Subject: Arc-welding robot arm for our frame cells

Hello,

We build cells that weld trailer and tractor frames, and we need a floor-standing six-axis MIG welding robot arm, complete with wire feeder and torch. In our present cells the torch cable catches on clamps and stops the line. Between elbow and torch, nothing may hang beside or below the forearm.

The arm must reach 2009 mm from its vertical axis to the wrist centre and carry 10 kg, torch included. That load puts up to 20 N m on the fourth and fifth axes and 8 N m on the sixth. The three main axes should reach at least 150°/s and the wrist axes 350°/s, also when they move together. The base must swing at least 300°. We want it back at a taught point within 0.15 mm. It welds with 1.2 mm wire and shielding gas, 300 A at 60 % duty.

It bolts to our pedestals: 450 mm square tops with four M16 threads on a 290 mm square. The foot must stay on the top; connectors may overhang at the back. Our hoist takes 300 kg. Controller and welding source stand in our own cabinets, which supply 200 V three-phase. The body must be IP54. A torch that hits a clamp must stop the robot and not be bent. Our fitters must be able to exchange a worn wrist in the cell within one shift, without opening the main joints.

We expect to take 1,000 a year. The arm should cost no more than €12,000 to make, without cabinets. We are machine builders who machine and assemble, and buy castings from foundries. Tooling for the whole arm is limited to €250,000, and we have no presses for large parts.

Please send us a proposal.

Regards,
Cell Engineering

# The design

## What the reach costs at each joint

I split the reach into a 150 mm shoulder offset, a 790 mm upper arm, a 250 mm rise at the elbow and a 1040 mm forearm. Stretched out, that gives 150 + 790 + √(250² + 1040²) = 2009.6 mm.

The worst holding load is at J2 with the arm level. With estimated link masses it is 9.81 × (10×2.06 + 17×1.5 + 47×0.87 + 43×0.42) ≈ 1,030 N m. J3 holds 9.81 × (10×1.27 + 17×0.74 + 35×0.15) ≈ 300 N m. J1 carries no weight, but at full stretch it turns 10×2.21² + 17×1.65² + 47×1.02² + 43×0.57² ≈ 160 kg m²; reaching 150°/s in 0.5 s takes 840 N m.

## Where the cable goes, and what follows from it

| Question | Taken | Rejected, and why |
|---|---|---|
| Torch cable | through forearm and flange | beside the forearm: it needs a free loop for ±470° of J4 and J6 travel, just what catches on clamps |
| Wrist motors | at the forearm's front | at the elbow: it relieves J3 of only 9.81×(1.7×0.68+1.3×0.84) ≈ 22 N m, but needs two long tubular shafts round the cable |
| J1–J3 gearing | bought cycloidal reducers | planetary gearboxes: each arcminute of play at J1 is 0.58 mm at 2009 mm, and common ones have several |
| J2 balance | none | spring or counterweight: 1,030 N m is within a 1,200 N m reducer, so it adds only parts and mass |
| Upper arm | cast iron | aluminium: about 22 kg lighter, but that saves only about 90 N m at J2, costs more per casting and has two thirds of the stiffness |

The torch cable is 1,144 mm long and gripped only at its ends. It twists 470/1144 = 0.41° per mm at most. Ten 6 mm² strands carry the 232 A equivalent of 300 A at 60 %, or 3.9 A/mm².

The body's cables rise through a 60 mm tube in J1. Their free 440 mm takes ±170°, 0.39° per mm.

## Six drives

| Axis | Motor and ratio | Motor speed at axis speed | Rated torque / need, N m |
|---|---|---|---|
| J1 | 12 N m, 120:1 | 3,900 rpm at 195°/s | 980 / 840 |
| J2 | 12 N m, 121:1 | 3,530 rpm at 175°/s | 1,200 / 1,030 |
| J3 | 4 N m, 121:1 | 3,630 rpm at 180°/s | 410 / 300 |
| J4 | 1.2 N m, 63:1 | 4,200 rpm at 400°/s | 55 / 20 and the off-centre wrist |
| J5 | 1.2 N m, 63:1 | 4,200 rpm at 400°/s | 40 / 20, the head, and 8×52/46 = 9 from J6's drive |
| J6 | 0.65 N m, 44.6:1 | 4,460 rpm at 600°/s | 21 / 8 |

The motors may run at up to 4,000 rpm on J1 and J2, 5,000 on J3 and 6,000 on the wrist. All have brakes, to hold the arm when power fails. J2's must hold 1,030/121 = 8.5 N m and J3's 300/121 = 2.5 N m; their brake torque isn't specified yet, and must be before the motors are ordered.

J5 has a motor of J4's size, because J6's smaller one would give it 30 N m, just what it needs, and leave no margin. It is 20 mm longer and still lies within the forearm's bulge. Its drive holds J5 to 40 N m lasting and 90 N m at the peak, to spare pinion and dowels.

J4 to J6 use a 20:28 spur pair and a hypoid pair. At J4 the hypoid pinion lies 36 mm beside the ring's axis, clear of the spindle, whose 60 mm bore passes pipe and loom. The pair also reduces 45:1 or 36:1 in one stage, cheaper than three hollow precision reducers.

J6's drive passes through the J5 hub and a 52:46 bevel pair to a flange with a 50 mm bore. J5's tilt therefore turns J6 too, and the controller corrects it. Crossed-roller bearings carry J4, J5 and J6, as one thin bearing takes both thrust and tilt.

Three 5 mm dowels on a 36 mm circle carry J5's 90 N m peak from ring to hub: 90/0.018/3 = 1.67 kN each, 85 MPa in shear.

## Stopping an arm that overruns

J1, J2 and J3 each have a 28 mm steel post with a rubber buffer. J2's stands 130 mm from its axis and takes drive and weight together, (3,000 + 1,030)/0.13 ≈ 31 kN. Its spigot is therefore 35 mm deep; the others have 20 mm. At 175°/s the arm also brings ½ × 124 kg m² × 3.05² ≈ 580 J, which 3 mm of rubber would stop only at some 190 kN. J1 brings even more, ½ × 160 kg m² × 3.40² ≈ 930 J at 195°/s. At full speed the stops therefore fall short. All three need buffers of longer stroke, and J1 and J2 stronger posts. Stroke, force, posts and their seats in the castings have to be worked out together, and tested at full speed and load; they may cost some travel.

When J3 runs back, the welding hose, which holds the live lead, meets the arm about 7° past the travel. The arm's plain rear edge would stop the post only at 22.5°, so a pad cast on this edge stops it at 1.5°. It takes (1,030 + 300)/0.126 ≈ 10.6 kN from drive and weight, and leaves J3's buffer 5.5°, or 12 mm, before the hose is squeezed.

## A torch that gives way first

A bought mount releases at 15 N m and opens a switch. The copper neck tube, 12 mm outside and 7 mm inside, has a section modulus of 150 mm³. It then sees at most 100 MPa, below the 150 MPa or so at which half-hard copper begins to yield. Plug and ferrule are soft-soldered, because brazing would anneal the tube. Welding heat could undo both: the solder melts at 221 °C, and half-hard copper softens with time from about 200 °C. The neck's temperature at 300 A has to be measured; if it comes near these, the neck needs more cooling.

## Materials and processes at 1,000 a year

The tooling limit rules out pressure dies for the large links. Sand patterns suit this volume, and cores make the hollow sections. The large parts are cast and machined, so none needs a press to form it, and the elbow casing can be warmed to take J4's bearing.

| Pieces | Material | Process and what it asks |
|---|---|---|
| Base, turret, upper arm, guard tube | cast iron | sand cast, machined; 1.5° draft and 3 mm stock on the large castings |
| Elbow casing, forearm root, forearm, motor box, side arm, wrist head | aluminium A356 | sand cast, milled; light where mass acts far out |
| J4 motor cover, bulge, motor box and wrist covers | aluminium A356 | gravity die cast; simple shapes that draw one way |
| Wrist and motor plates, J4 retainer and oil cover, pipe, cuff, torch adapter | 6061-T6 | milled, turned or sawn |
| Spur gears and pinions | 16MnCr5 | turned, hobbed, case-hardened, ground |
| Spindle, J5 hub, shafts, flange, stop posts | 42CrMo4 | turned; seal tracks hardened and ground |
| Cartridges, nuts, J6 housing, small rings, clamp posts | C45 | turned |
| Cable guard; brackets and panel; conduit hood | DC01; S235; 5052-H32 | laser cut, bent where needed |
| Cable tower | PA6-GF30 | injection moulded |
| Gaskets | NBR | die cut |
| Torch insulators; current and gas parts | laminate, acetal; brass | turned |
| Neck tube and jacket | copper; stainless 304 | bent together |

The main bought parts are motors, reducers, hypoid and bevel pairs, bearings, seals, sockets, feeder, torch mount and contact tip.

## Hoses, looms and the order of building

The motor loom leaves J1 through a sealed tower, loops to the upper arm under a sheet guard, and loops again to the elbow. There a socket parts it from the forearm's loom. Welding current, gas and feeder control share a corrugated hose clamped on the upper arm.

Base, J1 reducer and turret go together first, then J2 and the upper arm. The elbow with its J4 gearbox is built on a bench, and so is the wrist, where shims set its meshes. The looms go in finished, plugs first, and the torch cable last.

To exchange the wrist, a fitter removes the torch and its cable, takes off the bulge and motor box covers, parts J6's plugs, and undoes six M5 screws. Two dowels locate the new wrist, and a keyed sleeve picks up J5's drive shaft.

## Check against the brief

| Target | Verdict |
|---|---|
| Reach 2009 mm | met, 2009.6 mm |
| 10 kg; 20, 20 and 8 N m | met by rated torque; J5 needs 20 + 9 from J6's drive + about 1 for the head = 30 of its 40 N m, and its gears are still to be tested at this load; J2 has 14 % in hand on estimated masses |
| 150 and 350°/s | met; J5 and J6 together at 350°/s need 5,540 rpm of 6,000 |
| Base swing 300° | met, 340° |
| 0.15 mm return | to be tested |
| 300 A at 60 %, 1.2 mm wire, gas | sized at 3.9 A/mm²; heating to be tested |
| Nothing hanging at the forearm | met along the forearm, and a soft conduit crosses the open wrist in line with it; missed at the torch mount, where the collision switch's lead loops out to about 80 mm from the flange's axis, past the mount's 36 mm; a soft sleeve round adapter and mount must cover this loop and its plug, so that no clamp can catch them, and its shape has to be worked out, so that it clears the side arm at J5's full tilt and still lets the mount give way |
| Pedestal | met; foot 385 × 343 mm, reaching at most 199 mm from the centre of a top that extends 225 mm, with four 18 mm holes on a 290 mm square; connectors overhang at the back |
| 300 kg | met by estimate, 262 kg; to be weighed |
| 200 V three-phase | met, all six motors |
| IP54 | to be tested |
| Torch collision | neck met by calculation for sideways blows while it is cool, its strength when hot still to be shown; blows along the neck, and the stop, are to be tested |
| Wrist exchange in a shift | main joints stay closed; time to be tested |
| €12,000 and €250,000 tooling | not costed; iron upper arm, sand castings and hypoid pairs serve them, but both sums have to be worked out from suppliers' and foundries' prices before release |
| 1,000 a year | processes chosen for it |

Weak spots that stay open:

- J5 at 400°/s and J6 at 600°/s together would need 7,800 rpm, so the controller must limit the pair.
- The J5 pinion's root bends with an estimated 330 MPa at peak torque. This needs a fatigue test; if the root fails, J5's peak torque must be limited further or the pinion made thicker.
- The torch cable's twist makes it a wearing part, with a life still to be tested.

The model that follows doesn't have the longer buffers, the stronger posts of J1 and J2 or the sleeve yet. All of these must be in before we build a first arm, and tested on it before we release the series.

design.py (build123d, millimetres) builds the pieces and their assembly, and ends with product, the parts list, where each made piece names the folder of its shop programs. Its other words: bodies: what moves as one, the first standing still; joins: how the copies of a body hold; joints: a tree, each at 0 in the pose drawn; couples: gears, screws, belts and cables; cables: drawn only; order: each copy with the way it comes from, and how far; show: about six seconds of the product at work; stands: false if it is held, hung or bolted down; mounted: what a wall, door or bench holds; yearly: how many are made in a year; spec: the ratings, loads, sizes and flows of such a product; drives: what moves each axis; tools: tool points with their payload; harnesses: wires and cables with their ends, holds and runs, cut to length; tolerances: datums, sizes and fits that matter, by piece. Part 1 of 6:

FILE: design.py
"""Six-axis hollow-wrist MIG welding robot: 10 kg, 2009 mm reach.

Each casting is drawn in the frame of its link, each round piece about its own z axis.
A level is a distance along a joint's axis: up at J1, toward the upper arm's side at J2, J3 and J5, forward at J4 and J6.
"""
import math
from collections import defaultdict
from functools import cache
from typing import NamedTuple

from build123d import *


# ---------------------------------------------------------------- axes
SHOULDER_X, SHOULDER_Z = 150, 525
UPPER_ARM, ELBOW_RISE, FOREARM, FLANGE_X = 790, 250, 1040, 100
POSE = {"J1": 0, "J2": 0, "J3": 33.4, "J4": 54, "J5": 24, "J6": -68}
TRAVEL = {"J1": (-170, 170), "J2": (-100, 160), "J3": (-175, 80), "J4": (-200, 200), "J5": (-140, 140), "J6": (-270, 270)}
OVERRUN = 1.5  # degrees from the ends of J2's and J3's travel to their buffers

# ---------------------------------------------------------------- shop sizes
STOCK, DRAFT, LEAD_IN = 3, 1.5, 0.5  # machining stock, degrees of draft, chamfer
LIGHT_STOCK, DIE_DRAFT, SHUT_OFF = 2, 2, 3  # stock on small cast faces; degrees of draft in a gravity die, and where its halves shut on each other
SLIP, WIDE_SLIP = 0.04, 0.15  # play of a spigot, and of one over 100 across
PILOT = 0.02  # play of the pilots of motors and reducer cases, H6/h6: an input gear runs within 0.02 of its planets' centre
NIP = 0.2  # a clamp ring bears on its bearing's outer ring, and stands this far off the casting
GRIP, SHRINK = 0.01, 0.05  # interference of a bearing ring, and of a gear that is fitted warm
PITCH = {3: 0.5, 4: 0.7, 5: 0.8, 6: 1, 8: 1.25, 10: 1.5, 12: 1.75, 16: 2}
CLEARANCE = {3: 3.4, 4: 4.5, 5: 5.5, 6: 6.6, 8: 9, 10: 11, 12: 13.5, 16: 18}
CAP_HEAD = {3: (5.5, 2.5), 4: (7, 3), 5: (8.5, 4), 6: (10, 5), 8: (13, 6), 10: (16, 8), 12: (18, 10), 16: (24, 14)}  # ISO 4762: head, key
BRACKET_T, SHIM, GASKET = 5, 0.5, 0.8  # plate of the cable brackets; DIN 988 shims, picked to set a mesh; 1 mm rubber as squeezed

UP, ACROSS, ALONG = Plane.XY, Plane.XZ, Plane.YZ
J2_AXIS = ACROSS.shift_origin((SHOULDER_X, 0, SHOULDER_Z))  # in the turret
J3_AXIS = ACROSS.shift_origin((0, 0, UPPER_ARM))  # in the upper arm
J4_AXIS = ALONG.shift_origin((0, 0, ELBOW_RISE))  # in the elbow casing
J5_AXIS = ACROSS.shift_origin((FOREARM, 0, 0))  # in the forearm


def sign(value):
    return 1 if value > 0 else -1


def polar(r, degrees, at=(0, 0)):
    return at[0] + r * math.cos(math.radians(degrees)), at[1] + r * math.sin(math.radians(degrees))


def bolt_circle(d, count, start=0, at=(0, 0)):
    return tuple(polar(d / 2, start + 360 * k / count, at) for k in range(count))


def grid(us, vs):
    return tuple((u, v) for u in us for v in vs)


def oblong(u0, u1, v0, v1, r=0):
    return (u0, v0, r), (u1, v0, r), (u1, v1, r), (u0, v1, r)


def mirrored(half):
    """Corners above the u axis, right to left, and their mirror images."""
    return (*half, *((u, -v, *r) for u, v, *r in reversed(half) if v))


def octagon(across, leg, r=0, at=(0, 0)):
    a, b = across / 2, across / 2 - leg
    return tuple((at[0] + u, at[1] + v, r) for u, v in mirrored(((a, b), (b, a), (-b, a), (-a, b))))


def round_pad(d):
    return oblong(-d / 2, d / 2, -d / 2, d / 2, d / 2 - 0.02)


class Bore(NamedTuple):
    """A round seat from the level top down to floor, with a lead-in at its mouth, round an island, or tapped to a pitch."""
    d: float
    top: float
    floor: float
    at: tuple = (0, 0)
    lead: float = 0
    island: float = 0
    pitch: float = 0


class Pocket(NamedTuple):
    """A milled pocket or face inside corners (u, v, radius), round an island."""
    corners: tuple
    top: float
    floor: float
    island: tuple = ()


class Drilled(NamedTuple):
    """Holes of diameter d at spots; tapped ones have thread mm of thread, reamed ones take a dowel."""
    spots: tuple
    d: float
    top: float
    floor: float
    thread: float = 0
    pitch: float = 0
    sink: float = 0
    reamed: bool = False


class Screws(NamedTuple):
    """A set of like screws: the heads bear at the level seat, the tapped piece begins at joint."""
    size: int
    length: int
    spots: tuple
    seat: float
    joint: float
    kind: str = "Screw"

    @property
    def way(self):
        return sign(self.seat - self.joint)

    @property
    def thread(self):
        return round(self.length - abs(self.seat - self.joint) + 2 * PITCH[self.size], 1)

    def clear(self, top=None, floor=None):
        sink = 2.24 * self.size if self.kind == "Countersunk screw" else 0
        return Drilled(self.spots, CLEARANCE[self.size], self.seat if top is None else top, self.joint if floor is None else floor, sink=sink)

    def sunk(self, top):
        return [*(Bore(CAP_HEAD[self.size][0] + 1, top, self.seat, spot) for spot in self.spots), self.clear()]

    def tapped(self, through=0):
        pitch = PITCH[self.size]
        thread = through + 2 * pitch if through else self.thread
        return Drilled(self.spots, self.size, self.joint, self.joint - self.way * (thread + 2 * pitch), thread, pitch)


def sealed_bore(d, top, floor, gap=0):
    """A seat with a step at its mouth, where the closing flange, which stands gap above it, squeezes an O-ring d x 1.5 by 20 %."""
    step = top - (1.2 - gap) * sign(top - floor)
    return Bore(d + 4, top, step), Bore(d, step, floor, lead=0.3)


def motor_pilot(d, face, inside):
    """It is bored through from the reducer's side, in one holding with the reducer's seat; only its lead-in is cut from the motor's face."""
    way = sign(inside - face)
    return Bore(d, inside, face - way * (STOCK + 4)), Bore(d + 0.2, face, face + way, lead=LEAD_IN)


def plug_hole(spot, top, floor, thread=12):
    """For a DIN 906 M10x1 lubricant plug."""
    return Drilled((spot,), 10, top, floor, thread, 1)


DOWEL_D, DOWEL_OUT = 5, 8  # ISO 2338 pins; how far they stand into each piece


def dowel_holes(spots, face, way, depth=DOWEL_OUT + 2, sliding=False):
    """The pins are pressed into one piece, and slide in the other, which is reamed 0.03 over."""
    return Drilled(spots, DOWEL_D + 0.03 if sliding else DOWEL_D, face, face + way * depth, sink=DOWEL_D + 0.8, reamed=True)


# ---------------------------------------------------------------- servo motors
class Motor(NamedTuple):
    """The flange face is level 0, the shaft points up and the sockets along +x."""
    square: float
    corner: float
    flange: float
    stator: float
    brake: float
    encoder: float
    spigot: tuple
    circle: float
    bolt: int
    collar: tuple
    shaft: tuple
    key: int
    end_screw: int


LARGE = Motor(132, 40, 14, 144, 190, 230, (110, 5), 145, 8, (30, 6), (24, 28), 8, 8)  # 2.5 kW, 12 N m
MEDIUM = Motor(90, 27, 10, 115, 160, 198, (80, 4), 100, 6, (20, 10), (14, 24), 5, 5)  # 1 kW, 4 N m
SMALL_LONG = Motor(55, 16, 7, 76, 102, 124, (40, 2.5), 63, 4, (12, 13), (9, 25), 3, 4)  # 0.5 kW, 1.2 N m
SMALL = SMALL_LONG._replace(stator=56, brake=82, encoder=104)  # 0.35 kW, 0.65 N m


def motor_screws(motor, length, level, way, at=(0, 0)):
    return Screws(motor.bolt, length, bolt_circle(motor.circle, 4, 45, at), level + way * motor.flange, level)


# ---------------------------------------------------------------- two-stage cycloidal reducers
class Reducer(NamedTuple):
    """The carrier's output face is level 0, and the motor's side is up."""
    case: tuple  # diameter, from, to
    nose: tuple  # diameter, to
    output_d: float
    bore: float
    bearing: tuple
    flange: float
    disc: float
    length: float
    pins: int
    pin_circle: float
    pin_d: float
    throw: float
    cam_d: float
    module: float
    sun: int
    planet: int
    posts: tuple
    post_d: float
    count: int = 3  # of crankshafts

    @property
    def cranks(self):
        return bolt_circle(self.module * (self.sun + self.planet), self.count, 90)

    @property
    def discs(self):
        return self.flange + 0.5 + self.disc / 2, self.flange + 1 + 1.5 * self.disc

    @property
    def back(self):
        return self.flange + 1.5 + 2 * self.disc

    @property
    def ratio(self):
        return 1 + self.pins * self.planet / self.sun


PLANET_WIDTH = 9
J1_RV = Reducer((250, 8, 72), (200, 80), 190, 70.2, (176, 200, 14), 28, 10, 66, 60, 184, 5, 1.1, 26, 1.5, 57, 30, bolt_circle(128, 3, 30), 30)
J2_RV = Reducer((204, 6, 38), (168, 58), 160, 24, (140, 160, 11), 24, 10, 58, 40, 148, 6, 1.3, 26, 1, 18, 54, bolt_circle(92, 3, 30), 28)
J3_RV = Reducer((160, 6, 31), (124, 50), 118, 16, (96, 116, 9), 20, 8, 50, 40, 110, 4.5, 1, 20, 0.8, 18, 54,
                tuple(spot for start in (-29, 0, 29) for spot in bolt_circle(74, 2, start)), 16, 2)

# ---------------------------------------------------------------- base and J1
FOOT, FOOT_T, FLOOR_HOLES, BASE_WALL = 343, 24, 290, 13
BASE_ROOF, BASE_TOP, BASE_HOLE = 244, 272, 116
PANEL_X, PANEL_T, PANEL_Y, PANEL_Z, PANEL_RIM = -200, 5, 112, (26, 204), 20
J1_CARRIER_Z, TUBE_D, TUBE_BORE, TUBE_FLANGE_D = 268, 70, 60, 106
TURRET_Z, TURRET_D, DECK_Z, TURRET_TOP = 340, 284, 378, 420
J1_MODULE, J1_PINION, J1_WHEEL, J1_WHEEL_Z = 1.5, 32, 118, (366, 384)
J1_MOTOR_WAY = 112.5
J1_MOTOR_AT = polar(J1_MODULE * (J1_PINION + J1_WHEEL) / 2, J1_MOTOR_WAY)
J1_BEARING, J1_BEARING_Z, J1_SEAL, J1_SEAL_Z = (90, 115, 13), 388, (70, 85, 8), 404
J1_LOWER_BEARING, J1_LOWER_BEARING_Z = (80, 100, 10), 324
# Fresh grease goes in on the turret, and drives the old down through the reducer to a plug at the back of the base
J1_DRAIN_X, J1_DRAIN_Z, J1_DRAIN_D, J1_DRAIN_MOUTH, J1_DRAIN_SEAL = -78, 250, 6, -126.5, (10, 1.5)
J1_DRAIN = (J1_DRAIN_X, 0)
STOP_D, STOP_H, STOP_SPIGOT, BUFFER_BORE, BUFFER_FROM, J1_STOP_R = 28, 44, 20, 22, 10, 156
BASE_BOLTS = Screws(12, 45, bolt_circle(156, 12, 15), BASE_ROOF, J1_CARRIER_Z)
TURRET_BOLTS = Screws(8, 65, tuple(s for k, s in enumerate(bolt_circle(230, 16, J1_MOTOR_WAY)) if k % 8), TURRET_Z - 50, TURRET_Z)
TUBE_SCREWS = Screws(5, 16, bolt_circle(92, 4, 45), J1_CARRIER_Z - 6, J1_CARRIER_Z)
J1_MOTOR_SCREWS = motor_screws(LARGE, 25, TURRET_TOP, 1, J1_MOTOR_AT)
PANEL_GASKET, PANEL_SQUEEZE = 2, 0.5  # thick enough for the cored face that it lies on
PANEL_FACE, PANEL_SEAT, PANEL_OUTLINE = PANEL_X - PANEL_T, PANEL_X + PANEL_GASKET - PANEL_SQUEEZE, oblong(-PANEL_Y, PANEL_Y, *PANEL_Z, 6)
PANEL_SCREWS = Screws(5, 16, grid((10 - PANEL_Y, 0, PANEL_Y - 10), (PANEL_Z[0] + 10, PANEL_Z[1] - 10)) + grid((10 - PANEL_Y, PANEL_Y - 10), (sum(PANEL_Z) / 2,)),
                      PANEL_FACE, PANEL_SEAT)
BATTERY_AT, WELD_AT, FEEDER_SOCKET_AT, GAS_AT, EARTH_AT = (48, 151), (42, 98), (75, 72), (45, 60), (-70, 60)
MAIN_SOCKETS, SOCKET_PITCHES = ((-36, 97), (-44, 156)), (103, 83)  # power, size 16B, and signal, size 10B
SOCKET_SCREWS = Screws(4, 10, tuple((u + a, v + b) for (u, v), pitch in zip(MAIN_SOCKETS, SOCKET_PITCHES) for a, b in grid((-pitch / 2, pitch / 2), (-16, 16))),
                       PANEL_FACE - 4, PANEL_FACE)
BATTERY_SCREWS = Screws(4, 10, tuple((BATTERY_AT[0] + a, BATTERY_AT[1]) for a in (-36, 36)), PANEL_FACE - 4, PANEL_FACE)
BASE_BRACKET_SCREWS = Screws(5, 10, grid((-12, 12), (68,)), PANEL_FACE, PANEL_X)
EARTH_SCREW = Screws(5, 6, (EARTH_AT,), PANEL_X + 1, PANEL_X, "Earth screw")
EARTH_LUG_X, EARTH_LUG_AT = -188, (78, 170)  # the base's own earth terminal, on an unpainted lug behind the panel
BASE_EARTH_SCREW = Screws(6, 12, (EARTH_LUG_AT,), EARTH_LUG_X - 1, EARTH_LUG_X, "Earth screw")
BASE_BRACKET_Z, EARTH_BAR_AT, EARTH_BAR, EARTH_WAYS, EARTH_PITCH = 50, (-120, -24), (84, 8), 8, 8  # the bar's length and side
EARTH_BAR_Z = BASE_BRACKET_Z + BRACKET_T
EARTH_BAR_SCREWS = Screws(4, 14, tuple((EARTH_BAR_AT[0] + a, EARTH_BAR_AT[1]) for a in (-37, 37)), EARTH_BAR_Z + EARTH_BAR[1], EARTH_BAR_Z)
TOWER_D, TOWER_Z, TOWER_RIM, TOWER_SEAL = 66, (J1_SEAL_Z + J1_SEAL[2], 552), 2, (62, 20)  # it carries the guard tube's bore up to where the bundles turn with the turret
TUBE_FOOT, TUBE_TOP, TOWER_SEAT = TUBE_SCREWS.seat - 16, TOWER_Z[0] + 2.5, TUBE_D + 4
J1_COVER_Y, J1_COVER_SCREWS = -22, Screws(6, 16, grid((-96, -62), (4,)), TURRET_TOP + BRACKET_T, TURRET_TOP)
OUTRIGGER_SCREWS = Screws(6, 16, grid((-166,), (-19, 19)), DECK_Z + BRACKET_T, DECK_Z)
OUTRIGGER_Z, SLEEVE_EXIT, HOSE_EXIT = 335, (-163, -150), (-211, -150)


class Stop(NamedTuple):
    """A stop post that stands out of a face toward way. Its spigot takes the blow, and a screw holds it down."""
    at: tuple
    face: float
    way: int = 1
    spigot: int = STOP_SPIGOT

    @property
    def screw(self):
        return Screws(8, STOP_SCREW_SEAT + self.spigot + STOP_THREAD, (self.at,), self.face + self.way * STOP_SCREW_SEAT, self.face - self.way * self.spigot)

    @property
    def seat(self):
        return Bore(STOP_D, self.face, self.screw.joint, self.at, LEAD_IN), self.screw.tapped()


STOP_SCREW_SEAT, STOP_THREAD = 31, 14
BASE_STOP, TURRET_STOP = Stop((J1_STOP_R, 0), BASE_TOP), Stop((-J1_STOP_R, 0), TURRET_Z, -1)  # they meet at 170.8 degrees each way

# ---------------------------------------------------------------- J2 and upper arm
J2_SHROUD, J2_MOTOR, J2_SEAT, J2_FACE, J2_OUTPUT, J2_BOSS_D = -36, -30, 44, 68, 82, 226
SHOULDER = ((-62, 112, 30), (-110, 62, 30), (-110, -180, 6), (16, -180, 10), (88, -92, 40), (116, -10, 30), (104, 76, 30), (62, 112, 30))
HUB_D, HUB_FACE, HUB_RIM, HUB_TOP, HUB_FACETS, RECESS_D, RECESS_FLOOR = 218, 78, 102, 162, 4, 126, 124  # facets round the hub's lower half
ELBOW_HUB_D, ELBOW_HUB_FACE, ELBOW_HUB_TOP = 164, 119, 182
ARM_INNER, ARM_OUTER, ARM_WINDOWS, ARM_WINDOW_D = 114, 237, (280, 440, 600), 44
# height, inner and outer level, half width, outer bevel along the level and across, radius of the bevel's edges
ARM_ROWS = ((0, 82, HUB_TOP, 106, 48, 28, 8), (40, 82, HUB_TOP, 103, 46, 32, 8), (70, 82, 165, 96, 44, 34, 8), (210, 104, 235, 61, 15, 13, 10),
            (260, ARM_INNER, ARM_OUTER, 58, 13, 11, 10), (630, ARM_INNER, ARM_OUTER, 58, 13, 11, 10), (680, ARM_INNER, 233, 66, 19, 17, 14),
            (750, ARM_INNER, 186, 81, 28, 28, 26), (UPPER_ARM, ARM_INNER, ELBOW_HUB_TOP + 1, ELBOW_HUB_D / 2, 32, 28, 30))
ARM_ROOM_ROWS = ((85, 95, 163, 70, 26, 22, 6), (120, 99, 180, 71, 28, 24, 6), (210, 113, 226, 53, 16, 16, 6), (260, 121, 230, 51, 16, 16, 6),
                 (630, 121, 230, 51, 16, 16, 6), (675, 123, 224, 56, 18, 18, 6), (720, 124, 195, 64, 22, 22, 6))  # walls of 7, and 9 toward the hubs
J2_CASE_BOLTS = Screws(8, 90, bolt_circle(186, 16, 11.25), J2_MOTOR, J2_SEAT)
J2_HUB_BOLTS = Screws(10, 60, bolt_circle(98, 12, 15) + bolt_circle(48, 3, 90), RECESS_FLOOR, J2_OUTPUT)
J2_MOTOR_SCREWS = motor_screws(LARGE, 25, J2_MOTOR, -1)
J2_STOP_R, J2_STOP_WAY, J2_STOP_SPIGOT, J2_PAD_BACK = 130, 240, 35, -106  # this stop takes the arm's weight as well as the drive's peak
J2_STOP = Stop(polar(J2_STOP_R, J2_STOP_WAY), J2_FACE, spigot=J2_STOP_SPIGOT)
GUARD_Z, GUARD_HALF, GUARD_EDGE, GUARD_TOP, SHEET = (160, 744), 34, 240, 264, 2
GUARD_TIES = (*grid((0,), (175, 300, 435, 568)), *grid((10,), (666, 696, 728)))
CLAMP_Z, POST_SEAT, POST_D, POST_X, CLAMP_PLATE_T = (254, 624), 233, 14, 42, 6
CLAMP, HOSE_D = (86, 66, 30), 44.5  # DIN 3015-1, group 6
# The clamp plates stand on posts in spot faces of the arm, and carry the guard by screws from its inside
POST_DROP = 22  # from the middle of a clamp down to its posts
CLAMP_POSTS = Screws(6, 45, grid((-POST_X, POST_X), tuple(z - POST_DROP for z in CLAMP_Z)), GUARD_TOP + CLAMP_PLATE_T, POST_SEAT)
GUARD_SCREWS = Screws(4, 8, grid((-20, 20), tuple(z - POST_DROP for z in CLAMP_Z)), GUARD_TOP - SHEET, GUARD_TOP, "Button screw")
CLAMP_BOLTS = Screws(6, 60, grid((-33, 33), (0,)), 54.8, 0)

# ---------------------------------------------------------------- J3 and elbow casing
J3_BACK, J3_MOTOR, CASING_SIDE, J3_SEAT, J3_FACE, J3_OUTPUT = -30, 25, 75, 92, 100, 123
J3_CASE_BOLTS = Screws(6, 80, bolt_circle(144, 16, 11.25), J3_MOTOR, J3_SEAT)
J3_HUB_BOLTS = Screws(10, 60, tuple((u, -v) for u, v in J3_RV.posts), J3_OUTPUT - 39.5, J3_OUTPUT)
J3_MOTOR_SCREWS = motor_screws(MEDIUM, 20, J3_MOTOR, -1)
J3_STOP_R, J3_STOP_WAY = 126, 32
J3_STOP = Stop(polar(J3_STOP_R, J3_STOP_WAY), 88)
J3_STOP_LANDS = J3_STOP_WAY - TRAVEL["J3"][0] + OVERRUN, J3_STOP_WAY - TRAVEL["J3"][1] - OVERRUN  # on the pad at the arm's rear edge, and on its front edge
J3_PAD = (-118, -150, -119, 690, 713), (-50, -152, -117, 655, 750)  # place, from and to across, from and to in height; it stops J3 before the welding hose is squeezed
RIB_TOP, RIB_HOLES, SHELF_BOSS, SHELF_BOSS_TOP = 99, grid((103,), (136, 156)), (33, 109), 46
RIBS, RIB_SIDE, RIB_BLEND = ((88, 114), (147, 171)), 6, 8  # the tops of the rear and the front rib; how far their sides spread; radius of their roots
# height, levels of the rear rib, of the front rib and of the floor beside them: the ribs rise out of the web and run into the gearbox's side
RIB_ROWS = ((94, 74, 72, 62), (106, 81, 78, 70), (122, RIB_TOP, 87, 73), (145, RIB_TOP, 89, 66), (212, RIB_TOP, 94, 64))
SHELF_Z, GEARBOX_X, GEARBOX_TOP, J4_PLATE_Z, WEB_INNER = 92, (76, 212), 344, 100, 58
CASING = ((-62, SHELF_Z + 4, 8), (-92, 40, 40), (-92, -40, 60), (-40, -92, 60), (42, -92, 60), (116, -24, 20), (116, 132, 6), (72, 132, 8),
          (24, SHELF_Z + 4, 12))
CASING_WEB = (*CASING[:5], (156, -22, 30), (192, 50, 30), (192, 124, 10), *CASING[-2:])
J4_COVER_X, J4_COVER_Z, J4_COVER_FAR, J4_COVER_WALL, J4_COVER_EDGE = (122, 240), (-55, 136), -68, 4, 14
J4_COVER = ((60, J4_COVER_Z[0], 24), (198, J4_COVER_Z[0], 36), (J4_COVER_X[1], 22, 80), (J4_COVER_X[1], J4_COVER_Z[1], 22), (60, J4_COVER_Z[1], 24))
J4_COVER_NECK, SLEEVE_ENTRY = (196, 86), 30  # the corner that clears the casing's neck; the level to which the cover is cut back over the sleeve
J4_COVER_SCREWS = Screws(5, 25, grid((174,), (58, 78)), CASING_SIDE - 1, WEB_INNER)
ELBOW_TIE, TIE = (-5, 107), 11  # where the loom is tied inside the cover; from a bundle's middle to its tie slots
SHELF_SCREWS = Screws(8, 16, grid((-42, 6), (0,)), SHELF_Z + 3, SHELF_Z)
FEEDER_SCREWS = [Screws(8, 16, grid((-46, 10), (114,)), way * 31, way * 28) for way in (1, -1)]
HOSE_END, HOSE_BRACKET_AT = (97, 403), 55
HOSE_BRACKET_SCREWS = Screws(6, 12, grid((92, 120), (-32, 44)), GEARBOX_TOP + 3, GEARBOX_TOP)

# ---------------------------------------------------------------- J4
J4_BEARING, J4_BEARING_X, J4_FRONT_SEAL, J4_REAR_SEAL = (90, 130, 16), 182, (100, 114, 8), (65, 80, 8)
J4_RETAINER_D, J4_GEAR_ROOM, J4_CABLE_ROOM, J4_OIL_COVER_X, J4_BORE = 152, 136, 158, (130, 141), 60
PIPE_D, PIPE_WALL, PIPE_X, CUFF_D, CUFF_GROOVE, CONDUIT_D = 35, 1.5, (72, 734), 46, 728, 38
J4_CLAMP_X = J4_BEARING_X + J4_BEARING[2]
J4_RETAINER_SCREWS = Screws(4, 16, bolt_circle(141, 12, 15), 206, J4_CLAMP_X - NIP)
J4_OIL_SCREWS = Screws(4, 16, bolt_circle(146, 6, 30), J4_OIL_COVER_X[0] + 4, J4_OIL_COVER_X[1])
J4_REAR_X, J4_REAR_COVER = GEARBOX_X[0] - GASKET, mirrored(((94, 39, 6), (43, 90, 6), (-43, 90, 6), (-94, 39, 6)))
J4_REAR_SCREWS = Screws(4, 10, bolt_circle(178, 8, 22.5), J4_REAR_X - 3, GEARBOX_X[0])
WRIST_SOCKET_AT, WRIST_SOCKET_PITCH, FAR_PAD = (108, ELBOW_RISE), 70, -92  # size 6B, on the casing's far side: the forearm's loom parts from the body's here
WRIST_SOCKET_SCREWS = Screws(4, 12, tuple((WRIST_SOCKET_AT[0] + a, ELBOW_RISE + b * WRIST_SOCKET_PITCH / 2) for a, b in grid((-16, 16), (-1, 1))), FAR_PAD - 4, FAR_PAD)
CLIP_BORE, CLIP_T, CLIP_REACH, CLIP_RISE, CLIP_R, CLIP_WAY = 7.6, 1.5, 11, 5.5, 64, 45  # the P-clip that holds this loom on the oil cover
CLIP_SCREW = Screws(4, 10, (polar(CLIP_R - CLIP_REACH, CLIP_WAY),), J4_OIL_COVER_X[0] - CLIP_T, J4_OIL_COVER_X[0])
J4_RING_SCREWS = Screws(5, 20, bolt_circle(78, 4, 22.5), J4_BEARING_X - 9, J4_BEARING_X + 1)

# ---------------------------------------------------------------- forearm
ROOT_X, BOX_X, PLATE_T = (216, 355), (742, 893), 12
WRIST_X = BOX_X[1] + PLATE_T
HALF, BOX_INNER, BOX_OUTER, COVER_T = 51, 24, 100, 6
ROOT_ROWS = ((213, 126), (262, 126), (358, 98))  # place, across flats
# place, from and to across, half width, bevels on the conduit's side and on the motors' side
FOREARM_ROWS = ((350.5, -49, 49, 49, 27, 27), (512, -49, 49, 49, 27, 27), (548, -62, 48, 50, 26, 14), (615, -103.5, 46, HALF, 23, 5),
                (761, -104, 41, HALF, 19, 5))
HOOD_X, HOOD_Y, TONGUE_X = (743, 814, 822), 41, 758
ROOT_BOLTS = Screws(6, 55, bolt_circle(78, 8), J4_RING_SCREWS.seat, ROOT_X[0])
FOREARM_BOLTS = Screws(6, 25, bolt_circle(78, 8, 22.5), ROOT_X[1] - 13, ROOT_X[1])
FRONT_WALL, RIM_X, RIM_OUTER, WALL_Z = 20, BOX_X[1] - 12, 110, 44  # the forearm's end wall; the box's bolting rim; the middle of its side walls
# The three faces between forearm and side arm are dowelled, and sealed with liquid gasket
BOX_DOWELS = grid((-60,), (-WALL_Z, WALL_Z))
BOX_BOLTS = Screws(5, 120, grid((-80, -33), (-WALL_Z, WALL_Z)), BOX_X[0] + 108, BOX_X[0])
WRIST_PLATE_SCREWS = Screws(5, 16, grid((-45,), (-43, 43)), BOX_X[1] + 5.5, WRIST_X)
WRIST_INNER_BOLTS = Screws(5, 50, grid((-31,), (-28, -16, 16, 28)), WRIST_X + 24, BOX_X[1])
WRIST_OUTER_BOLTS = Screws(5, 35, grid((-104.5,), (-38, 38)), RIM_X, WRIST_X)
BULGE_SCREWS = Screws(4, 10, grid((626,), (-34, 34)) + grid((735,), (-30, 30)), BOX_OUTER + GASKET + 2, BOX_OUTER)
BOX_COVER_SCREWS = Screws(4, 10, grid((748,), (-14, 14)) + grid((779, 856), (-WALL_Z, WALL_Z)), BOX_OUTER + GASKET + 2, BOX_OUTER)
HOOD_SCREWS = [Screws(4, 8, ((751, 14),), way * HALF, way * (HALF - SHEET), "Button screw") for way in (1, -1)]
RAMP = Plane((590, -88, 0), (0, 0, 1), (*polar(1, 238), 0))  # the slope behind the bulge; two sealed screws blank its holes for a cable clamp
RAMP_SCREWS = Screws(3, 10, grid((-30, 30), (0,)), -0.7, -0.71, "Countersunk screw")
BULGE_COVER, BULGE_WINDOW = oblong(618, 741, -46, 46, 6), oblong(636, 724, -38, 38, 10)
BOX_COVER = mirrored(((RIM_X - 1, 24, 6), (RIM_X - 15, HALF - 1, 6), (BOX_X[0] + 1, HALF - 1, 6)))
BOX_ROOM_X, BOX_ROOM_HALF, BOX_WALL = (782.5, 866), 37, 5.5
BOX_ROOM = oblong(BOX_ROOM_X[0] + LIGHT_STOCK, BOX_ROOM_X[1], -BOX_ROOM_HALF - 1, BOX_ROOM_HALF + 1, 6)


# ---------------------------------------------------------------- spur stage and pinion cartridge of J4, J5 and J6; level 0 is the motor plate's inner face
class Hypoid(NamedTuple):
    """A ring gear with its single-start pinion."""
    teeth: int
    offset: float  # its sign gives the hand
    lead: float
    pinion_r: float
    addendum: float
    mesh: tuple  # from the ring's axis, along the pinion
    d: float
    reach: float  # from the motor plate to the ring's axis


SPUR_MODULE, SPUR_PINION, SPUR_WHEEL, WHEEL_AT = 1, 20, 28, (2, 12)
SPUR_CENTRES = SPUR_MODULE * (SPUR_PINION + SPUR_WHEEL) / 2
# A back-to-back pair takes the pinion's thrust, 1.3 kN at J4's rated torque and 3.6 kN at its peak; by the mesh, needles run on its hardened shank
# The shank runs into the thread with no neck: at J5 the root bends with 150 MPa at rated torque and 330 MPa at the peak
CARTRIDGE, CARTRIDGE_D, PINION_BEARING, PINION_NEEDLES, SHAFT_BEARING = (24, 83), 26, (10, 30, 9), (14, 22, 13), (10, 22, 6)
PINION_SEAL, PINION_NUT, CROSS_NUT, NUT_T = (14, 20, 3), (10, 0.75, 18, 13.5), (12, 1, 22, 17), 4  # lock nuts KM0 and KM1: thread, pitch, outside, face
PAIR_END = CARTRIDGE[0] + 2 * PINION_BEARING[2]
CARTRIDGE_FLANGE, CARTRIDGE_GROOVE = (PAIR_END + SHIM, PAIR_END + 4), 53
SPUR_ROOM, RING_NUT_THREAD = 15.5, (32, 1)  # a ring nut clamps the pair, the mesh's shim and the cartridge's flange against the casting
J4_SET = Hypoid(45, 36, 5.8, 7, 1.4, (36, 50), 130, ELBOW_RISE - J4_PLATE_Z)
J5_SET = Hypoid(45, -24, 3.65, 6.5, 0.9, (18, 29), 80, FOREARM - WRIST_X)
J6_SET = J5_SET._replace(teeth=36, lead=4.65)
TAIL_D, TAIL_END, TAIL_KEY = 9, 15, (3, 8.7, 10)  # the J5 pinion's end behind its lock nut; its key's width, middle and length
PINION_END = WHEEL_AT[0] - NUT_T - 1  # on J4 and J6 the lock nut clamps the pair through the spur wheel's hub
J4_PINION_AT, J5_PINION_AT, J6_PINION_AT = (158, J4_SET.offset), (-82.5, J5_SET.offset), (-85, -J6_SET.offset)
J4_MOTOR_WAY, J5_MOTOR_WAY, J6_MOTOR_WAY = -90, 35, -40
J4_MOTOR_AT = polar(SPUR_CENTRES, J4_MOTOR_WAY, J4_PINION_AT)
J5_MOTOR_AT = polar(SPUR_CENTRES, J5_MOTOR_WAY, J5_PINION_AT)
J6_MOTOR_AT = polar(SPUR_CENTRES, J6_MOTOR_WAY, J6_PINION_AT)
J4_MOTOR_SCREWS = motor_screws(SMALL_LONG, 14, J4_PLATE_Z - PLATE_T, -1, J4_MOTOR_AT)
J5_MOTOR_SCREWS = motor_screws(SMALL_LONG, 14, BOX_X[0], -1, J5_MOTOR_AT)
J6_MOTOR_SCREWS = motor_screws(SMALL, 14, BOX_X[1], -1, J6_MOTOR_AT)
J4_PLATE_SCREWS = Screws(5, 25, grid((136, 180), (-24, 60)), J4_PLATE_Z - PLATE_T, J4_PLATE_Z)
J4_DOWELS = ((158, -24), (180, 47))

# ---------------------------------------------------------------- wrist
SIDE_INNER, SIDE_OUTER, HEAD_OUTER, HEAD_INNER, HEAD_BACK, HEAD_FRONT = 52, 106, 51, 25, 28, 64
J5_BEARING, J5_BEARING_AT, J5_SEAL, J5_GEAR_ROOM, J5_HUB_D, J5_HUB_AT, HEAD_ROOM = (45, 70, 10), 58, (52, 62, 5), 88, 100, 47, 82
# At J6's peak torque the cross shaft's two needle rows carry up to 7 and 7.5 kN, about half their static ratings. Both gears push the shaft outward,
# with 1.7 kN together, which the ball row beside the first needles passes to the hub's shoulder
CROSS_BEARING, CROSS_NEEDLES, CROSS_BEARINGS_AT, HEAD_FLOOR = (15, 28, 18), (15, 24, 16), (46, 69.5), 33
INNER_RINGS = {CROSS_BEARING: 20, CROSS_NEEDLES: 16.5}  # these are wider than their outer rings
J6_RING_HUB = (CROSS_BEARINGS_AT[1] + INNER_RINGS[CROSS_NEEDLES] + SHIM, 97.5)
CROSS_END = J6_RING_HUB[1] + NUT_T + 0.5
BEVEL_MODULE, CROSS_BEVEL, FLANGE_BEVEL, BEVEL_FACE = 1.5, 52, 46, 6
J6_BEARING, J6_BEARING_X, J6_SEAL, FLANGE_BORE, J6_HOUSING_X = (60, 76, 8), 52, (65, 75, 6), 50, 90
J6_REAR_SEAL = (55, 63, 5)
J5_CLAMP_AT = J5_BEARING_AT + J5_BEARING[2]
J5_RETAINER_SCREWS = Screws(3, 10, bolt_circle(79, 8, 22.5), 70.5, J5_CLAMP_AT - NIP, "Countersunk screw")
J5_RING_SCREWS = Screws(4, 12, bolt_circle(36, 6), 73, 66)
J5_DOWELS, J5_DOWEL_L = bolt_circle(36, 3, 30), 12  # in radial slots of the ring, they carry J5's torque to the hub: 85 MPa of shear at its peak
HEAD_SCREWS = Screws(3, 10, bolt_circle(91, 12, 15), HEAD_OUTER, J5_HUB_AT, "Countersunk screw")
WRIST_COVER = mirrored(((51, 21, 8), (21, 51, 8), (-30, 51, 12), (-56, 14, 8)))
WRIST_COVER_SCREWS = Screws(4, 12, mirrored(((45, 19), (19, 45), (-28, 42), (-49, 8))), BOX_OUTER + GASKET + 2, BOX_OUTER)
J6_HOUSING_SCREWS = Screws(3, 12, bolt_circle(88, 8, 22.5), HEAD_FRONT + 5, HEAD_FRONT)

# ---------------------------------------------------------------- torch; levels from the J5 axis
ADAPTER_D, DISC_X, MOUNT_X, COLLAR_X, SLEEVE_X, SOCKET_X = 74, 148, 163, 232, 255, (303, 338)
# The neck is a live copper tube in a glass sleeve, inside a dead steel jacket; a keyed plug is soldered on its end
# The tube is half-hard (R250), and plug and ferrule go on with tin-silver solder, which leaves it so: the mount gives way before the neck bends
NECK_D, NECK_WALL, JACKET_D, JACKET_WALL, PLUG_D, PLUG_X, NECK_START = 12, 2.5, 16, 1, 15, (264, 296), 273
BEND_X, NECK_R, NECK_BEND, NECK_END, NECK_NOSE = 512, 45, 50, 42, 23
NOZZLE_D, NOZZLE_BORE, NOZZLE_L, DIFFUSER_L = 24, 20, 68, 45
TOOL_SCREWS = Screws(4, 25, bolt_circle(57.5, 8, 22.5), FLANGE_X + 18, FLANGE_X)


# ================================================================ sketches and features
def rounded(corners):
    """For each corner (u, v, radius): the point where its arc begins, its middle and its end."""
    arcs = []
    for before, (u, v, r), after in zip((corners[-1], *corners), corners, (*corners[1:], corners[0])):
        tip = Vector(u, v)
        a, b = (Vector(*before[:2]) - tip).normalized(), (Vector(*after[:2]) - tip).normalized()
        half = math.radians(a.get_angle(b)) / 2
        arcs.append((tip + a * r / math.tan(half), tip + (a + b).normalized() * (r / math.sin(half) - r), tip + b * r / math.tan(half)) if r else (tip,))
    return arcs


def outline(corners):
    arcs, edges = rounded(corners), []
    for arc, following in zip(arcs, (*arcs[1:], arcs[0])):
        if len(arc) == 3:
            edges.append(Edge.make_three_point_arc(*arc))
        edges.append(Edge.make_line(arc[-1], following[0]))
    return Face(Wire(edges))


def inset(corners, by):
    """Anticlockwise corners, moved inward."""
    moved = []
    for before, (u, v, r), after in zip((corners[-1], *corners), corners, (*corners[1:], corners[0])):
        a, b = Vector(u - before[0], v - before[1]).normalized(), Vector(after[0] - u, after[1] - v).normalized()
        shift = Vector(-a.Y - b.Y, a.X + b.X) * by / (1 + a.dot(b))
        moved.append((u + shift.X, v + shift.Y, r and max(r - by * sign(a.cross(b).Z), 0.5)))
    return tuple(moved)


def prism(plane, corners, start, end, mode=Mode.ADD):
    extrude(plane.offset(start) * outline(corners), end - start, plane.z_dir, mode=mode)


def rod(plane, d, start, end, spots=((0, 0),), mode=Mode.ADD):
    extrude([plane.offset(start) * Pos(*spot) * Face(Wire.make_circle(d / 2)) for spot in spots], end - start, plane.z_dir, mode=mode)


def broken(profile):
    """A half section (diameter, level, chamfer) as points (radius, level), with its chamfers cut."""
    points, tips = [], [Vector(p[0] / 2, p[1]) for p in profile]
    for before, tip, after, p in zip((tips[-1], *tips), tips, (*tips[1:], tips[0]), profile):
        points += [tip + (other - tip).normalized() * p[2] for other in (before, after)] if len(p) > 2 and p[2] else [tip]
    return [(round(p.X, 4), round(p.Y, 4)) for p in points]


def revolved(plane, corners, spots):
    """Corners (radius, level, fillet), revolved about the plane's normal at each spot."""
    solid = Solid.revolve(Rot(0, 0, 7) * Plane.XZ.location * outline(corners), 360, Axis.Z)
    return [plane * Pos(*spot) * solid for spot in spots]


def spun(plane, corners, spots=((0, 0),), mode=Mode.ADD):
    add(revolved(plane, corners, spots), mode=mode)


def turned(profile, plane=UP, spots=((0, 0),), mode=Mode.ADD):
    spun(plane, [(r, z, 0) for r, z in broken(profile)], spots, mode)


def ring(bore, d, start, end, chamfer=0):
    return (bore, start, bore and chamfer), (d, start, chamfer), (d, end, chamfer), (bore, end, bore and chamfer)


@cache
def drafted(corners, start, end, edge, parting=0, draft=DRAFT):
    """A cast block along z that narrows away from the parting, with rounded edges."""
    levels = sorted({start, end, min(max(parting, start), end)})
    widest = min(abs(z - parting) for z in levels)
    with BuildPart() as block:
        loft([Pos(0, 0, z) * outline(inset(corners, (abs(z - parting) - widest) * math.tan(math.radians(draft)))) for z in levels], ruled=True)
        ends = [z for z in (start, end) if z != parting]
        fillet([e for e in block.edges() if any(abs((e @ 0).Z - z) + abs((e @ 1).Z - z) < 0.01 for z in ends)], edge)
    return block.part


def lean(plane, u, way, parting=0):
    """Gives the end face at u a degree of draft from the parting."""
    back = u - way * 150 * math.tan(math.radians(1))
    prism(plane, ((u - way * 0.1, parting, 0), (back, parting + 150, 0), (u + way * 9, parting + 150, 0), (u + way * 9, parting - 150, 0),
                  (back, parting - 150, 0)), -1000, 1000, Mode.SUBTRACT)


def facets(u0, u1, half, low, high, r, crease=0):
    """An eight-sided section from u0 to u1, with bevels (along u, along v) at its low and high side, and draft from v = 0."""
    lean = math.tan(math.radians(DRAFT + crease))
    return mirrored(((u1, 0, 0), (u1 - lean * (half - high[1]), half - high[1], r), (u1 - high[0], half, r),
                     (u0 + low[0], half, r), (u0 + lean * (half - low[1]), half - low[1], r), (u0, 0, 0)))


def flowing(rows, blend, count):
    """Rows at even steps, with each knee between the given rows eased over the length blend."""
    def between(x):
        a, b = next(((a, b) for a, b in zip(rows, rows[1:]) if x <= b[0]), rows[-2:])
        return [p + (q - p) * (x - a[0]) / (b[0] - a[0]) for p, q in zip(a, b)]
    places = [rows[0][0] + (rows[-1][0] - rows[0][0]) * k / count for k in range(count + 1)]
    return [[sum(column) / 9 for column in zip(*(between(x + blend * k / 8) for k in range(-4, 5)))] for x in places]


def hole_section(cut):
    """The half section of a bore or a drilled hole."""
    way = sign(cut.top - cut.floor)
    if isinstance(cut, Bore):
        mouth = [(cut.d + 2 * cut.lead, cut.top), (cut.d, cut.top - way * cut.lead)] if cut.lead else [(cut.d, cut.top)]
        return [(cut.island, cut.top), *mouth, (cut.d, cut.floor), (cut.island, cut.floor)]
    drill = round(cut.d - cut.pitch + 0.001, 1)
    mouth = [(cut.sink, cut.top), (cut.d, cut.top - way * (cut.sink - cut.d) / 2)] if cut.sink else [(cut.d, cut.top)]
    thread = [(cut.d, cut.top - way * cut.thread), (drill, cut.top - way * cut.thread)] if cut.thread else []
    return [(0, cut.top), *mouth, *thread, (drill, cut.floor), (0, cut.floor - way * 0.18 * drill)]


def machine(*groups):
    """Takes each group (plane, cuts) out of the part in hand."""
    tools = []
    for plane, cuts in groups:
        for cut in cuts:
            if isinstance(cut, Pocket):
                floor = Face(outline(cut.corners).outer_wire(), [outline(cut.island).outer_wire()] if cut.island else [])
                tools.append(Solid.extrude(plane.offset(cut.floor) * floor, plane.z_dir * (cut.top - cut.floor)))
            else:
                tools += revolved(plane, [(r, z, 0) for r, z in broken(hole_section(cut))], (cut.at,) if isinstance(cut, Bore) else cut.spots)
    if tools:
        add(tools, mode=Mode.SUBTRACT)


def folded(plane, path, t, start, end):
    """A strip of sheet that lies to the left of path, with inside bend radii of one thickness."""
    near, far = [], []
    for k, (u, v) in enumerate(path):
        a = Vector(u - path[k - 1][0], v - path[k - 1][1]).normalized() if k else None
        b = Vector(path[k + 1][0] - u, path[k + 1][1] - v).normalized() if k + 1 < len(path) else a
        a = b if a is None else a
        shift, turn = Vector(-a.Y - b.Y, a.X + b.X) * t / (1 + a.dot(b)), round(a.cross(b).Z, 6)
        near.append((u, v, turn and (2 * t if turn > 0 else t)))
        far.append((u + shift.X, v + shift.Y, turn and (t if turn > 0 else 2 * t)))
    prism(plane, (*near, *reversed(far)), start, end)


def flank(module, teeth, backlash):
    """Points (radius, half angle in degrees) up a 20 degree involute tooth."""
    pitch, pressure = module * teeth / 2, math.radians(20)
    base, root, tip = pitch * math.cos(pressure), pitch - 1.25 * module, pitch + module
    half = (math.pi * module / 2 - backlash) / (2 * pitch) + math.tan(pressure) - pressure
    radii = [max(base, root) + (tip - max(base, root)) * f for f in (0, 0.45, 1)]
    points = [(r, math.degrees(half - math.tan(a := math.acos(base / r)) + a)) for r in radii]
    return ([(root, points[0][1])] if root < base else []) + points


def cut_teeth(module, teeth, start, end, grip=0, mode=Mode.SUBTRACT):
    """Cuts the gaps of a spur gear or a spline; a tooth stands on +x. Added and widened by grip, they are the teeth of a splined hub."""
    side = [Vector(*polar(r, a - 180 / teeth)) for r, a in flank(module, teeth, 0.06 * module + grip)]
    other, out = [Vector(p.X, -p.Y) for p in side], Vector(module, 0)
    edges = [Edge.make_three_point_arc(*points[-3:]) for points in (side, other)]
    for run in ([*side[:-2][::-1], *other[:-2]], [side[-1], side[-1] + out, other[-1] + out, other[-1]]):
        edges += [Edge.make_line(a, b) for a, b in zip(run, run[1:])]
    gap = Face(Wire(edges))
    extrude([Pos(0, 0, start) * Rot(0, 0, 360 * (k + 0.5) / teeth) * gap for k in range(teeth)], end - start, (0, 0, 1), mode=mode)


KEYS = {3: (3, 1.8, 1.4), 4: (4, 2.5, 1.8), 5: (5, 3, 2.3), 8: (7, 4, 3.3)}  # DIN 6885 width: height, depth in shaft, depth in hub


def keyway(bore, width, start, end):
    prism(UP, oblong(0, bore / 2 + KEYS[width][2], -width / 2, width / 2), start, end, Mode.SUBTRACT)

def key_seat(d, width, middle, length):
    """The pocket for a key on a shaft's +x side."""
    return ALONG, [Pocket(oblong(-width / 2, width / 2, middle - length / 2, middle + length / 2, width / 2 - 0.01), d / 2 + 1, d / 2 - KEYS[width][1])]


# ================================================================ castings: outer bodies, with their machining stock
@cache
def base_skin():
    half = FOOT / 2
    with BuildPart() as skin:
        loft([UP.offset(z) * outline(oblong(-a, a, -a, a, r)) for z, a, r in ((10, 160, 112), (BASE_TOP - 12, 124, 120))], ruled=True)
        add(drafted(oblong(-half, half, -half, half, 26), -STOCK, FOOT_T, 4, -STOCK))
        fillet([e for e in skin.edges() if abs(e.center().Z - FOOT_T) < 0.01 and max(abs((e @ 0.5).X), abs((e @ 0.5).Y)) < 159], 6)
        add(drafted(oblong(PANEL_X - 8, -60, -PANEL_Y - 10, PANEL_Y + 10, 8), -STOCK, PANEL_Z[1] + 8, 3, -STOCK))
        split(bisect_by=ALONG.offset(PANEL_SEAT))
        spun(UP, ((0, BASE_ROOF, 0), (109, BASE_ROOF, 0), (108, BASE_TOP + STOCK, 2), (0, BASE_TOP + STOCK, 0)))
        add(drafted(oblong(90, J1_STOP_R + 30, -34, 34, 26), -STOCK, BASE_TOP + STOCK, 2, -STOCK))  # boss of the stop
    return skin.part


@cache
def turret_skin():
    x, y = J1_MOTOR_AT
    with BuildPart() as skin:
        spun(UP, ((0, TURRET_Z - 6, 0), (TURRET_D / 2, TURRET_Z - 6, 0), (TURRET_D / 2, DECK_Z - 2, 6), (110, DECK_Z + 2, 6), (102, 400, 8), (72, 405, 5),
                  (66, TURRET_TOP + 2, 3), (0, TURRET_TOP + 6, 0)))
        lean(Plane.ZY, TURRET_Z - 6, -1)
        loft([Plane.ZX.offset(v) * outline(oblong(z0, z1, x - a, x + a, 6)) for v, a, z0, z1 in
              ((-30, 73, 346, TURRET_TOP + 5), (0, 74, 345, TURRET_TOP + 7), (y + 38, 71, 348, TURRET_TOP + 4), (y + 58, 69, 385, TURRET_TOP + 3),
               (y + 70, 52, 402, TURRET_TOP + 2))], ruled=True)  # J1 motor's seat
        add(J2_AXIS * drafted(SHOULDER, J2_SHROUD, 46, 4))
        spun(J2_AXIS, ((0, 0, 0), (J2_BOSS_D / 2 + 2, 0, 0), (J2_BOSS_D / 2, J2_FACE + STOCK, 5), (0, J2_FACE + STOCK, 0)))
        add(J2_AXIS * drafted(((J2_PAD_BACK, -60, 10), (J2_PAD_BACK, -183, 6), (52, -183, 6), (52, -60, 10)), 0, J2_FACE - 4, 3))
        spun(J2_AXIS, ((0, 40, 0), (25, 40, 0), (23, J2_FACE + STOCK, 2), (0, J2_FACE + STOCK, 0)), (J2_STOP.at,))
        add(ACROSS * drafted(oblong(-J1_STOP_R - 22, -100, TURRET_Z - 4, DECK_Z + 4, 7), -30, 30, 4))
    return skin.part


def arm_corners(inner, outer, half, along, across, r):
    return tuple((u, v, min(edge, 5) if u < inner + 10 else edge) for u, v, edge in facets(inner, outer, half, (6, 5), (along, across), r))


def arm_section(z, corners):
    return Plane((0, 0, z), (0, -1, 0), (0, 0, 1)) * outline(corners)


def arm_loft(rows, count):
    return Solid.make_loft([arm_section(z, arm_corners(*sizes)).outer_wire() for z, *sizes in (rows[0], *flowing(rows, 50, count)[1:-1], rows[-1])])


def hub_section(row, bore):
    """The front half of one of the arm's end sections, outside a bore."""
    (outer, _, _), *rim, (inner, _, _) = arm_corners(*row[1:])[:6]
    return arm_section(row[0], ((outer, bore / 2, 0), *rim, (inner, bore / 2, 0)))


@cache
def upper_arm_skin():
    """The arm's end sections run on round its two axes: in flat facets at the shoulder, and as a dome at the elbow."""
    facet = hub_section(ARM_ROWS[0], 0).split(ALONG.offset(RECESS_D / 4)).faces()[0].outer_wire()
    with BuildPart() as rim:
        spun(ACROSS, ((0, HUB_FACE - 5, 0), (HUB_D / 2, HUB_FACE - 5, 0), (HUB_D / 2, HUB_RIM, 6), (RECESS_D / 3, HUB_TOP - 6, 0), (0, HUB_TOP - 6, 0)))
        lean(Plane.YX, 5 - HUB_FACE, 1)
    with BuildPart() as skin:
        add(arm_loft(ARM_ROWS, 26))
        add(Solid.make_loft([facet.rotate(Axis.Y, 180 * k / HUB_FACETS) for k in range(HUB_FACETS + 1)], ruled=True))
        add(Solid.revolve(hub_section(ARM_ROWS[-1], 0), 180, Axis(J3_AXIS.origin, J3_AXIS.z_dir)))
        loft([ALONG.offset(x) * outline(oblong(*section, 6)) for x, *section in J3_PAD], ruled=True)
        add(rim.part)
    return skin.part


def gearbox_section(x, across, high, leg):
    return Plane((x, 0, ELBOW_RISE), (0, 0, 1), (1, 0, 0)) * outline(facets(-high / 2, high / 2, across / 2, (leg, leg), (leg, leg), 6))


def rib_section(z, rear, front, floor):
    (a, b), (c, d) = RIBS
    root, edge = min(RIB_BLEND, 0.8 * (front - floor)), min(4, 0.4 * (front - floor))
    return UP.offset(z) * outline(((a - 4, 0, 0), (a, -rear, edge), (b, -rear, edge), (b + RIB_SIDE, -floor, root), (c - RIB_SIDE, -floor, root), (c, -front, edge),
                                   (d, -front, edge), (d + RIB_SIDE, -floor, root), (188.5, 1 - floor, 3), (190.5, 0, 0)))


@cache
def elbow_casing_skin():
    back, front = GEARBOX_X
    with BuildPart() as skin:
        loft([gearbox_section(*row) for row in ((back - STOCK, 190, 182, 52), (171, 190, 182, 52), (front + STOCK, 162, 160, 46))], ruled=True)
        lean(UP, back - STOCK, -1)
        lean(UP, front + STOCK, 1)
        loft([rib_section(*row) for row in flowing(RIB_ROWS, 12, 16)])
        add(ACROSS * drafted(((back - 1, 204, 4), (RIBS[0][0] + 1, 184, 4), (RIBS[0][1] - 1, 184, 4), (RIBS[0][1] + 2, 214, 30), (104, 284, 6), (back - 1, 284, 4)), 70, RIB_TOP + 0.5, 3, 70))
        add(ACROSS * drafted(oblong(back - 2, 138, 280, GEARBOX_TOP + 4, 7), -62, 62, 3))  # pad of the hose bracket
        add(ACROSS * drafted(oblong(90, 189, J4_PLATE_Z - 5, 215, 8), -69, 62, 3))  # neck
        add(ACROSS * drafted(CASING, J3_BACK, CASING_SIDE - 6, 3))
        add(ACROSS * drafted(inset(CASING_WEB, 2.5), WEB_INNER, CASING_SIDE, 4))
        spun(ACROSS, ((0, 62, 0), (88, 62, 0), (84, J3_FACE + STOCK, 2), (0, J3_FACE + STOCK, 0)))
        spun(ACROSS, ((0, 70, 0), (26, 70, 0), (22, J3_STOP.face + 2, 2), (0, J3_STOP.face + 2, 0)), (J3_STOP.at,))
        spun(ACROSS, ((0, 0, 0), (8.5, 0, 0), (7.3, SHELF_BOSS_TOP, 2), (0, SHELF_BOSS_TOP, 0)), (SHELF_BOSS,))
        spun(ACROSS, ((0, 70, 0), (10, 70, 0), (8, 86, 2), (0, 86, 0)), ((108, 14),))
    return skin.part


@cache
def forearm_root_skin():
    with BuildPart() as skin:
        loft([ALONG.offset(x) * outline(facets(-a / 2, a / 2, a / 2, (0.28 * a,) * 2, (0.28 * a,) * 2, 6)) for x, a in ROOT_ROWS], ruled=True)
        lean(ACROSS, ROOT_ROWS[0][0], -1)
        lean(ACROSS, ROOT_ROWS[-1][0], 1)
    return skin.part


def forearm_section(x, y0, y1, half, high, low, wall=0):
    return ALONG.offset(x) * outline(facets(y0 + wall, y1 - wall, half - wall, (low + 1, low), (high - wall / 2,) * 2, 5, 0.5))


@cache
def forearm_skin():
    with BuildPart() as skin:
        loft([forearm_section(*row) for row in flowing(FOREARM_ROWS, 30, 24)])
        lean(ACROSS, FOREARM_ROWS[0][0], -1)
        lean(ACROSS, FOREARM_ROWS[-1][0], 1)
    return skin.part


@cache
def side_arm_skin():
    # place, outer level, half width, inner bevel along the level and across
    rows = ((WRIST_X - STOCK, SIDE_OUTER, HALF, 22, 22), (965, SIDE_OUTER, HALF, 22, 22), (1015, SIDE_OUTER - 2, HALF + 1, 22, 4),
            (FOREARM + 22, SIDE_OUTER - 2, HALF + 1, 22, 4), (FOREARM + 52, SIDE_OUTER - 2, 22, 22, 4))
    with BuildPart() as skin:
        loft([ALONG.offset(x) * outline(facets(-outer, STOCK - SIDE_INNER if x > 1000 else -SIDE_INNER - 1, half, (5, 4), (along, across), 4))
              for x, outer, half, along, across in rows], ruled=True)
        lean(ACROSS, rows[0][0], -1)
        lean(ACROSS, rows[-1][0], 1)
        add(drafted(oblong(WRIST_X - STOCK - 2, WRIST_INNER_BOLTS.seat + 3, -85, -BOX_INNER, 5), -HALF + 0.5, HALF - 0.5, 3))
        add(drafted(oblong(WRIST_X - STOCK - 1, WRIST_X + 21, -RIM_OUTER - 1, -92, 5), -45, 45, 3))  # bolting rim
    return skin.part


@cache
def wrist_head_skin():
    with BuildPart() as skin:
        loft([ALONG.offset(x) * outline(mirrored(((top, half - 27, 14), (top - 26, half - 2, 14), (-HEAD_OUTER + 1, half, 0))))
              for x, top, half in ((HEAD_BACK - 1.6, 36, 38), (HEAD_BACK + 6, 42, 44), (HEAD_BACK + 12, 43, 45), (HEAD_BACK + 15, 48, 50),
                                   (HEAD_FRONT + 3.5, 48, 50))], ruled=True)
        lean(UP, HEAD_BACK - 1.6, -1, -HEAD_OUTER)
        lean(UP, HEAD_FRONT + 3.5, 1, -HEAD_OUTER)
        add(ACROSS * drafted(mirrored(((HEAD_FRONT + 4.5, HALF, 2.8), (-HALF, HALF, HALF - 1))), HEAD_INNER, HEAD_OUTER, 2, HEAD_OUTER))
    return skin.part

# ================================================================ castings: cored rooms, machined faces and holes
def faced(u0, u1, v0, v1, level, way):
    return Pocket(oblong(u0, u1, v0, v1, 10), level + 10 * way, level)


def stepped(plane, *steps):
    """A cored round room from (diameter, level) pairs."""
    spun(plane, ((0, steps[0][1], 0), *((d / 2, z, 2 if 0 < k < len(steps) - 1 else 0) for k, (d, z) in enumerate(steps)), (0, steps[-1][1], 0)))


PANEL_WINDOW = oblong(PANEL_RIM - PANEL_Y, PANEL_Y - PANEL_RIM, PANEL_Z[0] + PANEL_RIM, PANEL_Z[1] - PANEL_RIM, 8)
FLOOR_SPOTS = grid((-FLOOR_HOLES / 2, FLOOR_HOLES / 2), (-FLOOR_HOLES / 2, FLOOR_HOLES / 2))  # four M16 anchors
LOCATING_HOLES, DATUM_X = grid((-112, 112), (-157, 157)), 170
BASE_CUTS = [
    (UP, [faced(-225, 205, -190, 190, 0, -1), Pocket(oblong(DATUM_X, DATUM_X + 24, 40, 130, 10), -5, FOOT_T + 1), Bore(180, BASE_ROOF - 5, BASE_ROOF),
          Drilled(LOCATING_HOLES, 8, 0, FOOT_T + 1),
          faced(-140, 200, -140, 140, BASE_TOP, 1), Bore(J1_RV.output_d, BASE_TOP, J1_CARRIER_Z, lead=LEAD_IN), Bore(BASE_HOLE, J1_CARRIER_Z, BASE_ROOF - 1),
          Drilled(FLOOR_SPOTS, CLEARANCE[16], 0, FOOT_T + 1), BASE_BOLTS.clear(J1_CARRIER_Z, BASE_ROOF), *BASE_STOP.seat,
          Bore(J1_DRAIN_SEAL[0] + 2 * J1_DRAIN_SEAL[1], J1_CARRIER_Z, J1_CARRIER_Z - 0.8 * J1_DRAIN_SEAL[1], J1_DRAIN),
          Drilled((J1_DRAIN,), J1_DRAIN_D, J1_CARRIER_Z, J1_DRAIN_Z - 2)]),
    (ALONG, [PANEL_SCREWS.tapped(), BASE_EARTH_SCREW.tapped(), plug_hole((0, J1_DRAIN_Z), J1_DRAIN_MOUTH, J1_DRAIN_MOUTH + 17, 13),
             Drilled(((0, J1_DRAIN_Z),), J1_DRAIN_D, J1_DRAIN_MOUTH, J1_DRAIN_X + 4)])]


@cache
def base_room():
    y, z = EARTH_LUG_AT
    with BuildPart() as room:
        loft([UP.offset(z) * outline(oblong(BASE_WALL - a, a - BASE_WALL, BASE_WALL - a, a - BASE_WALL, r - BASE_WALL))
              for z, a, r in ((-10, 162, 112), (BASE_ROOF - STOCK, 126, 119))], ruled=True)
        fillet(room.edges().group_by(Axis.Z)[-1], 10)
        prism(ALONG, PANEL_WINDOW, PANEL_X - 20, -40)
        prism(ALONG, oblong(y - 10, y + 30, z - 10, z + 30, 9), EARTH_LUG_X, EARTH_LUG_X + 22, Mode.SUBTRACT)
        rod(UP, BASE_HOLE - 2 * STOCK, BASE_ROOF - 10, BASE_TOP + 10)
    return room.part
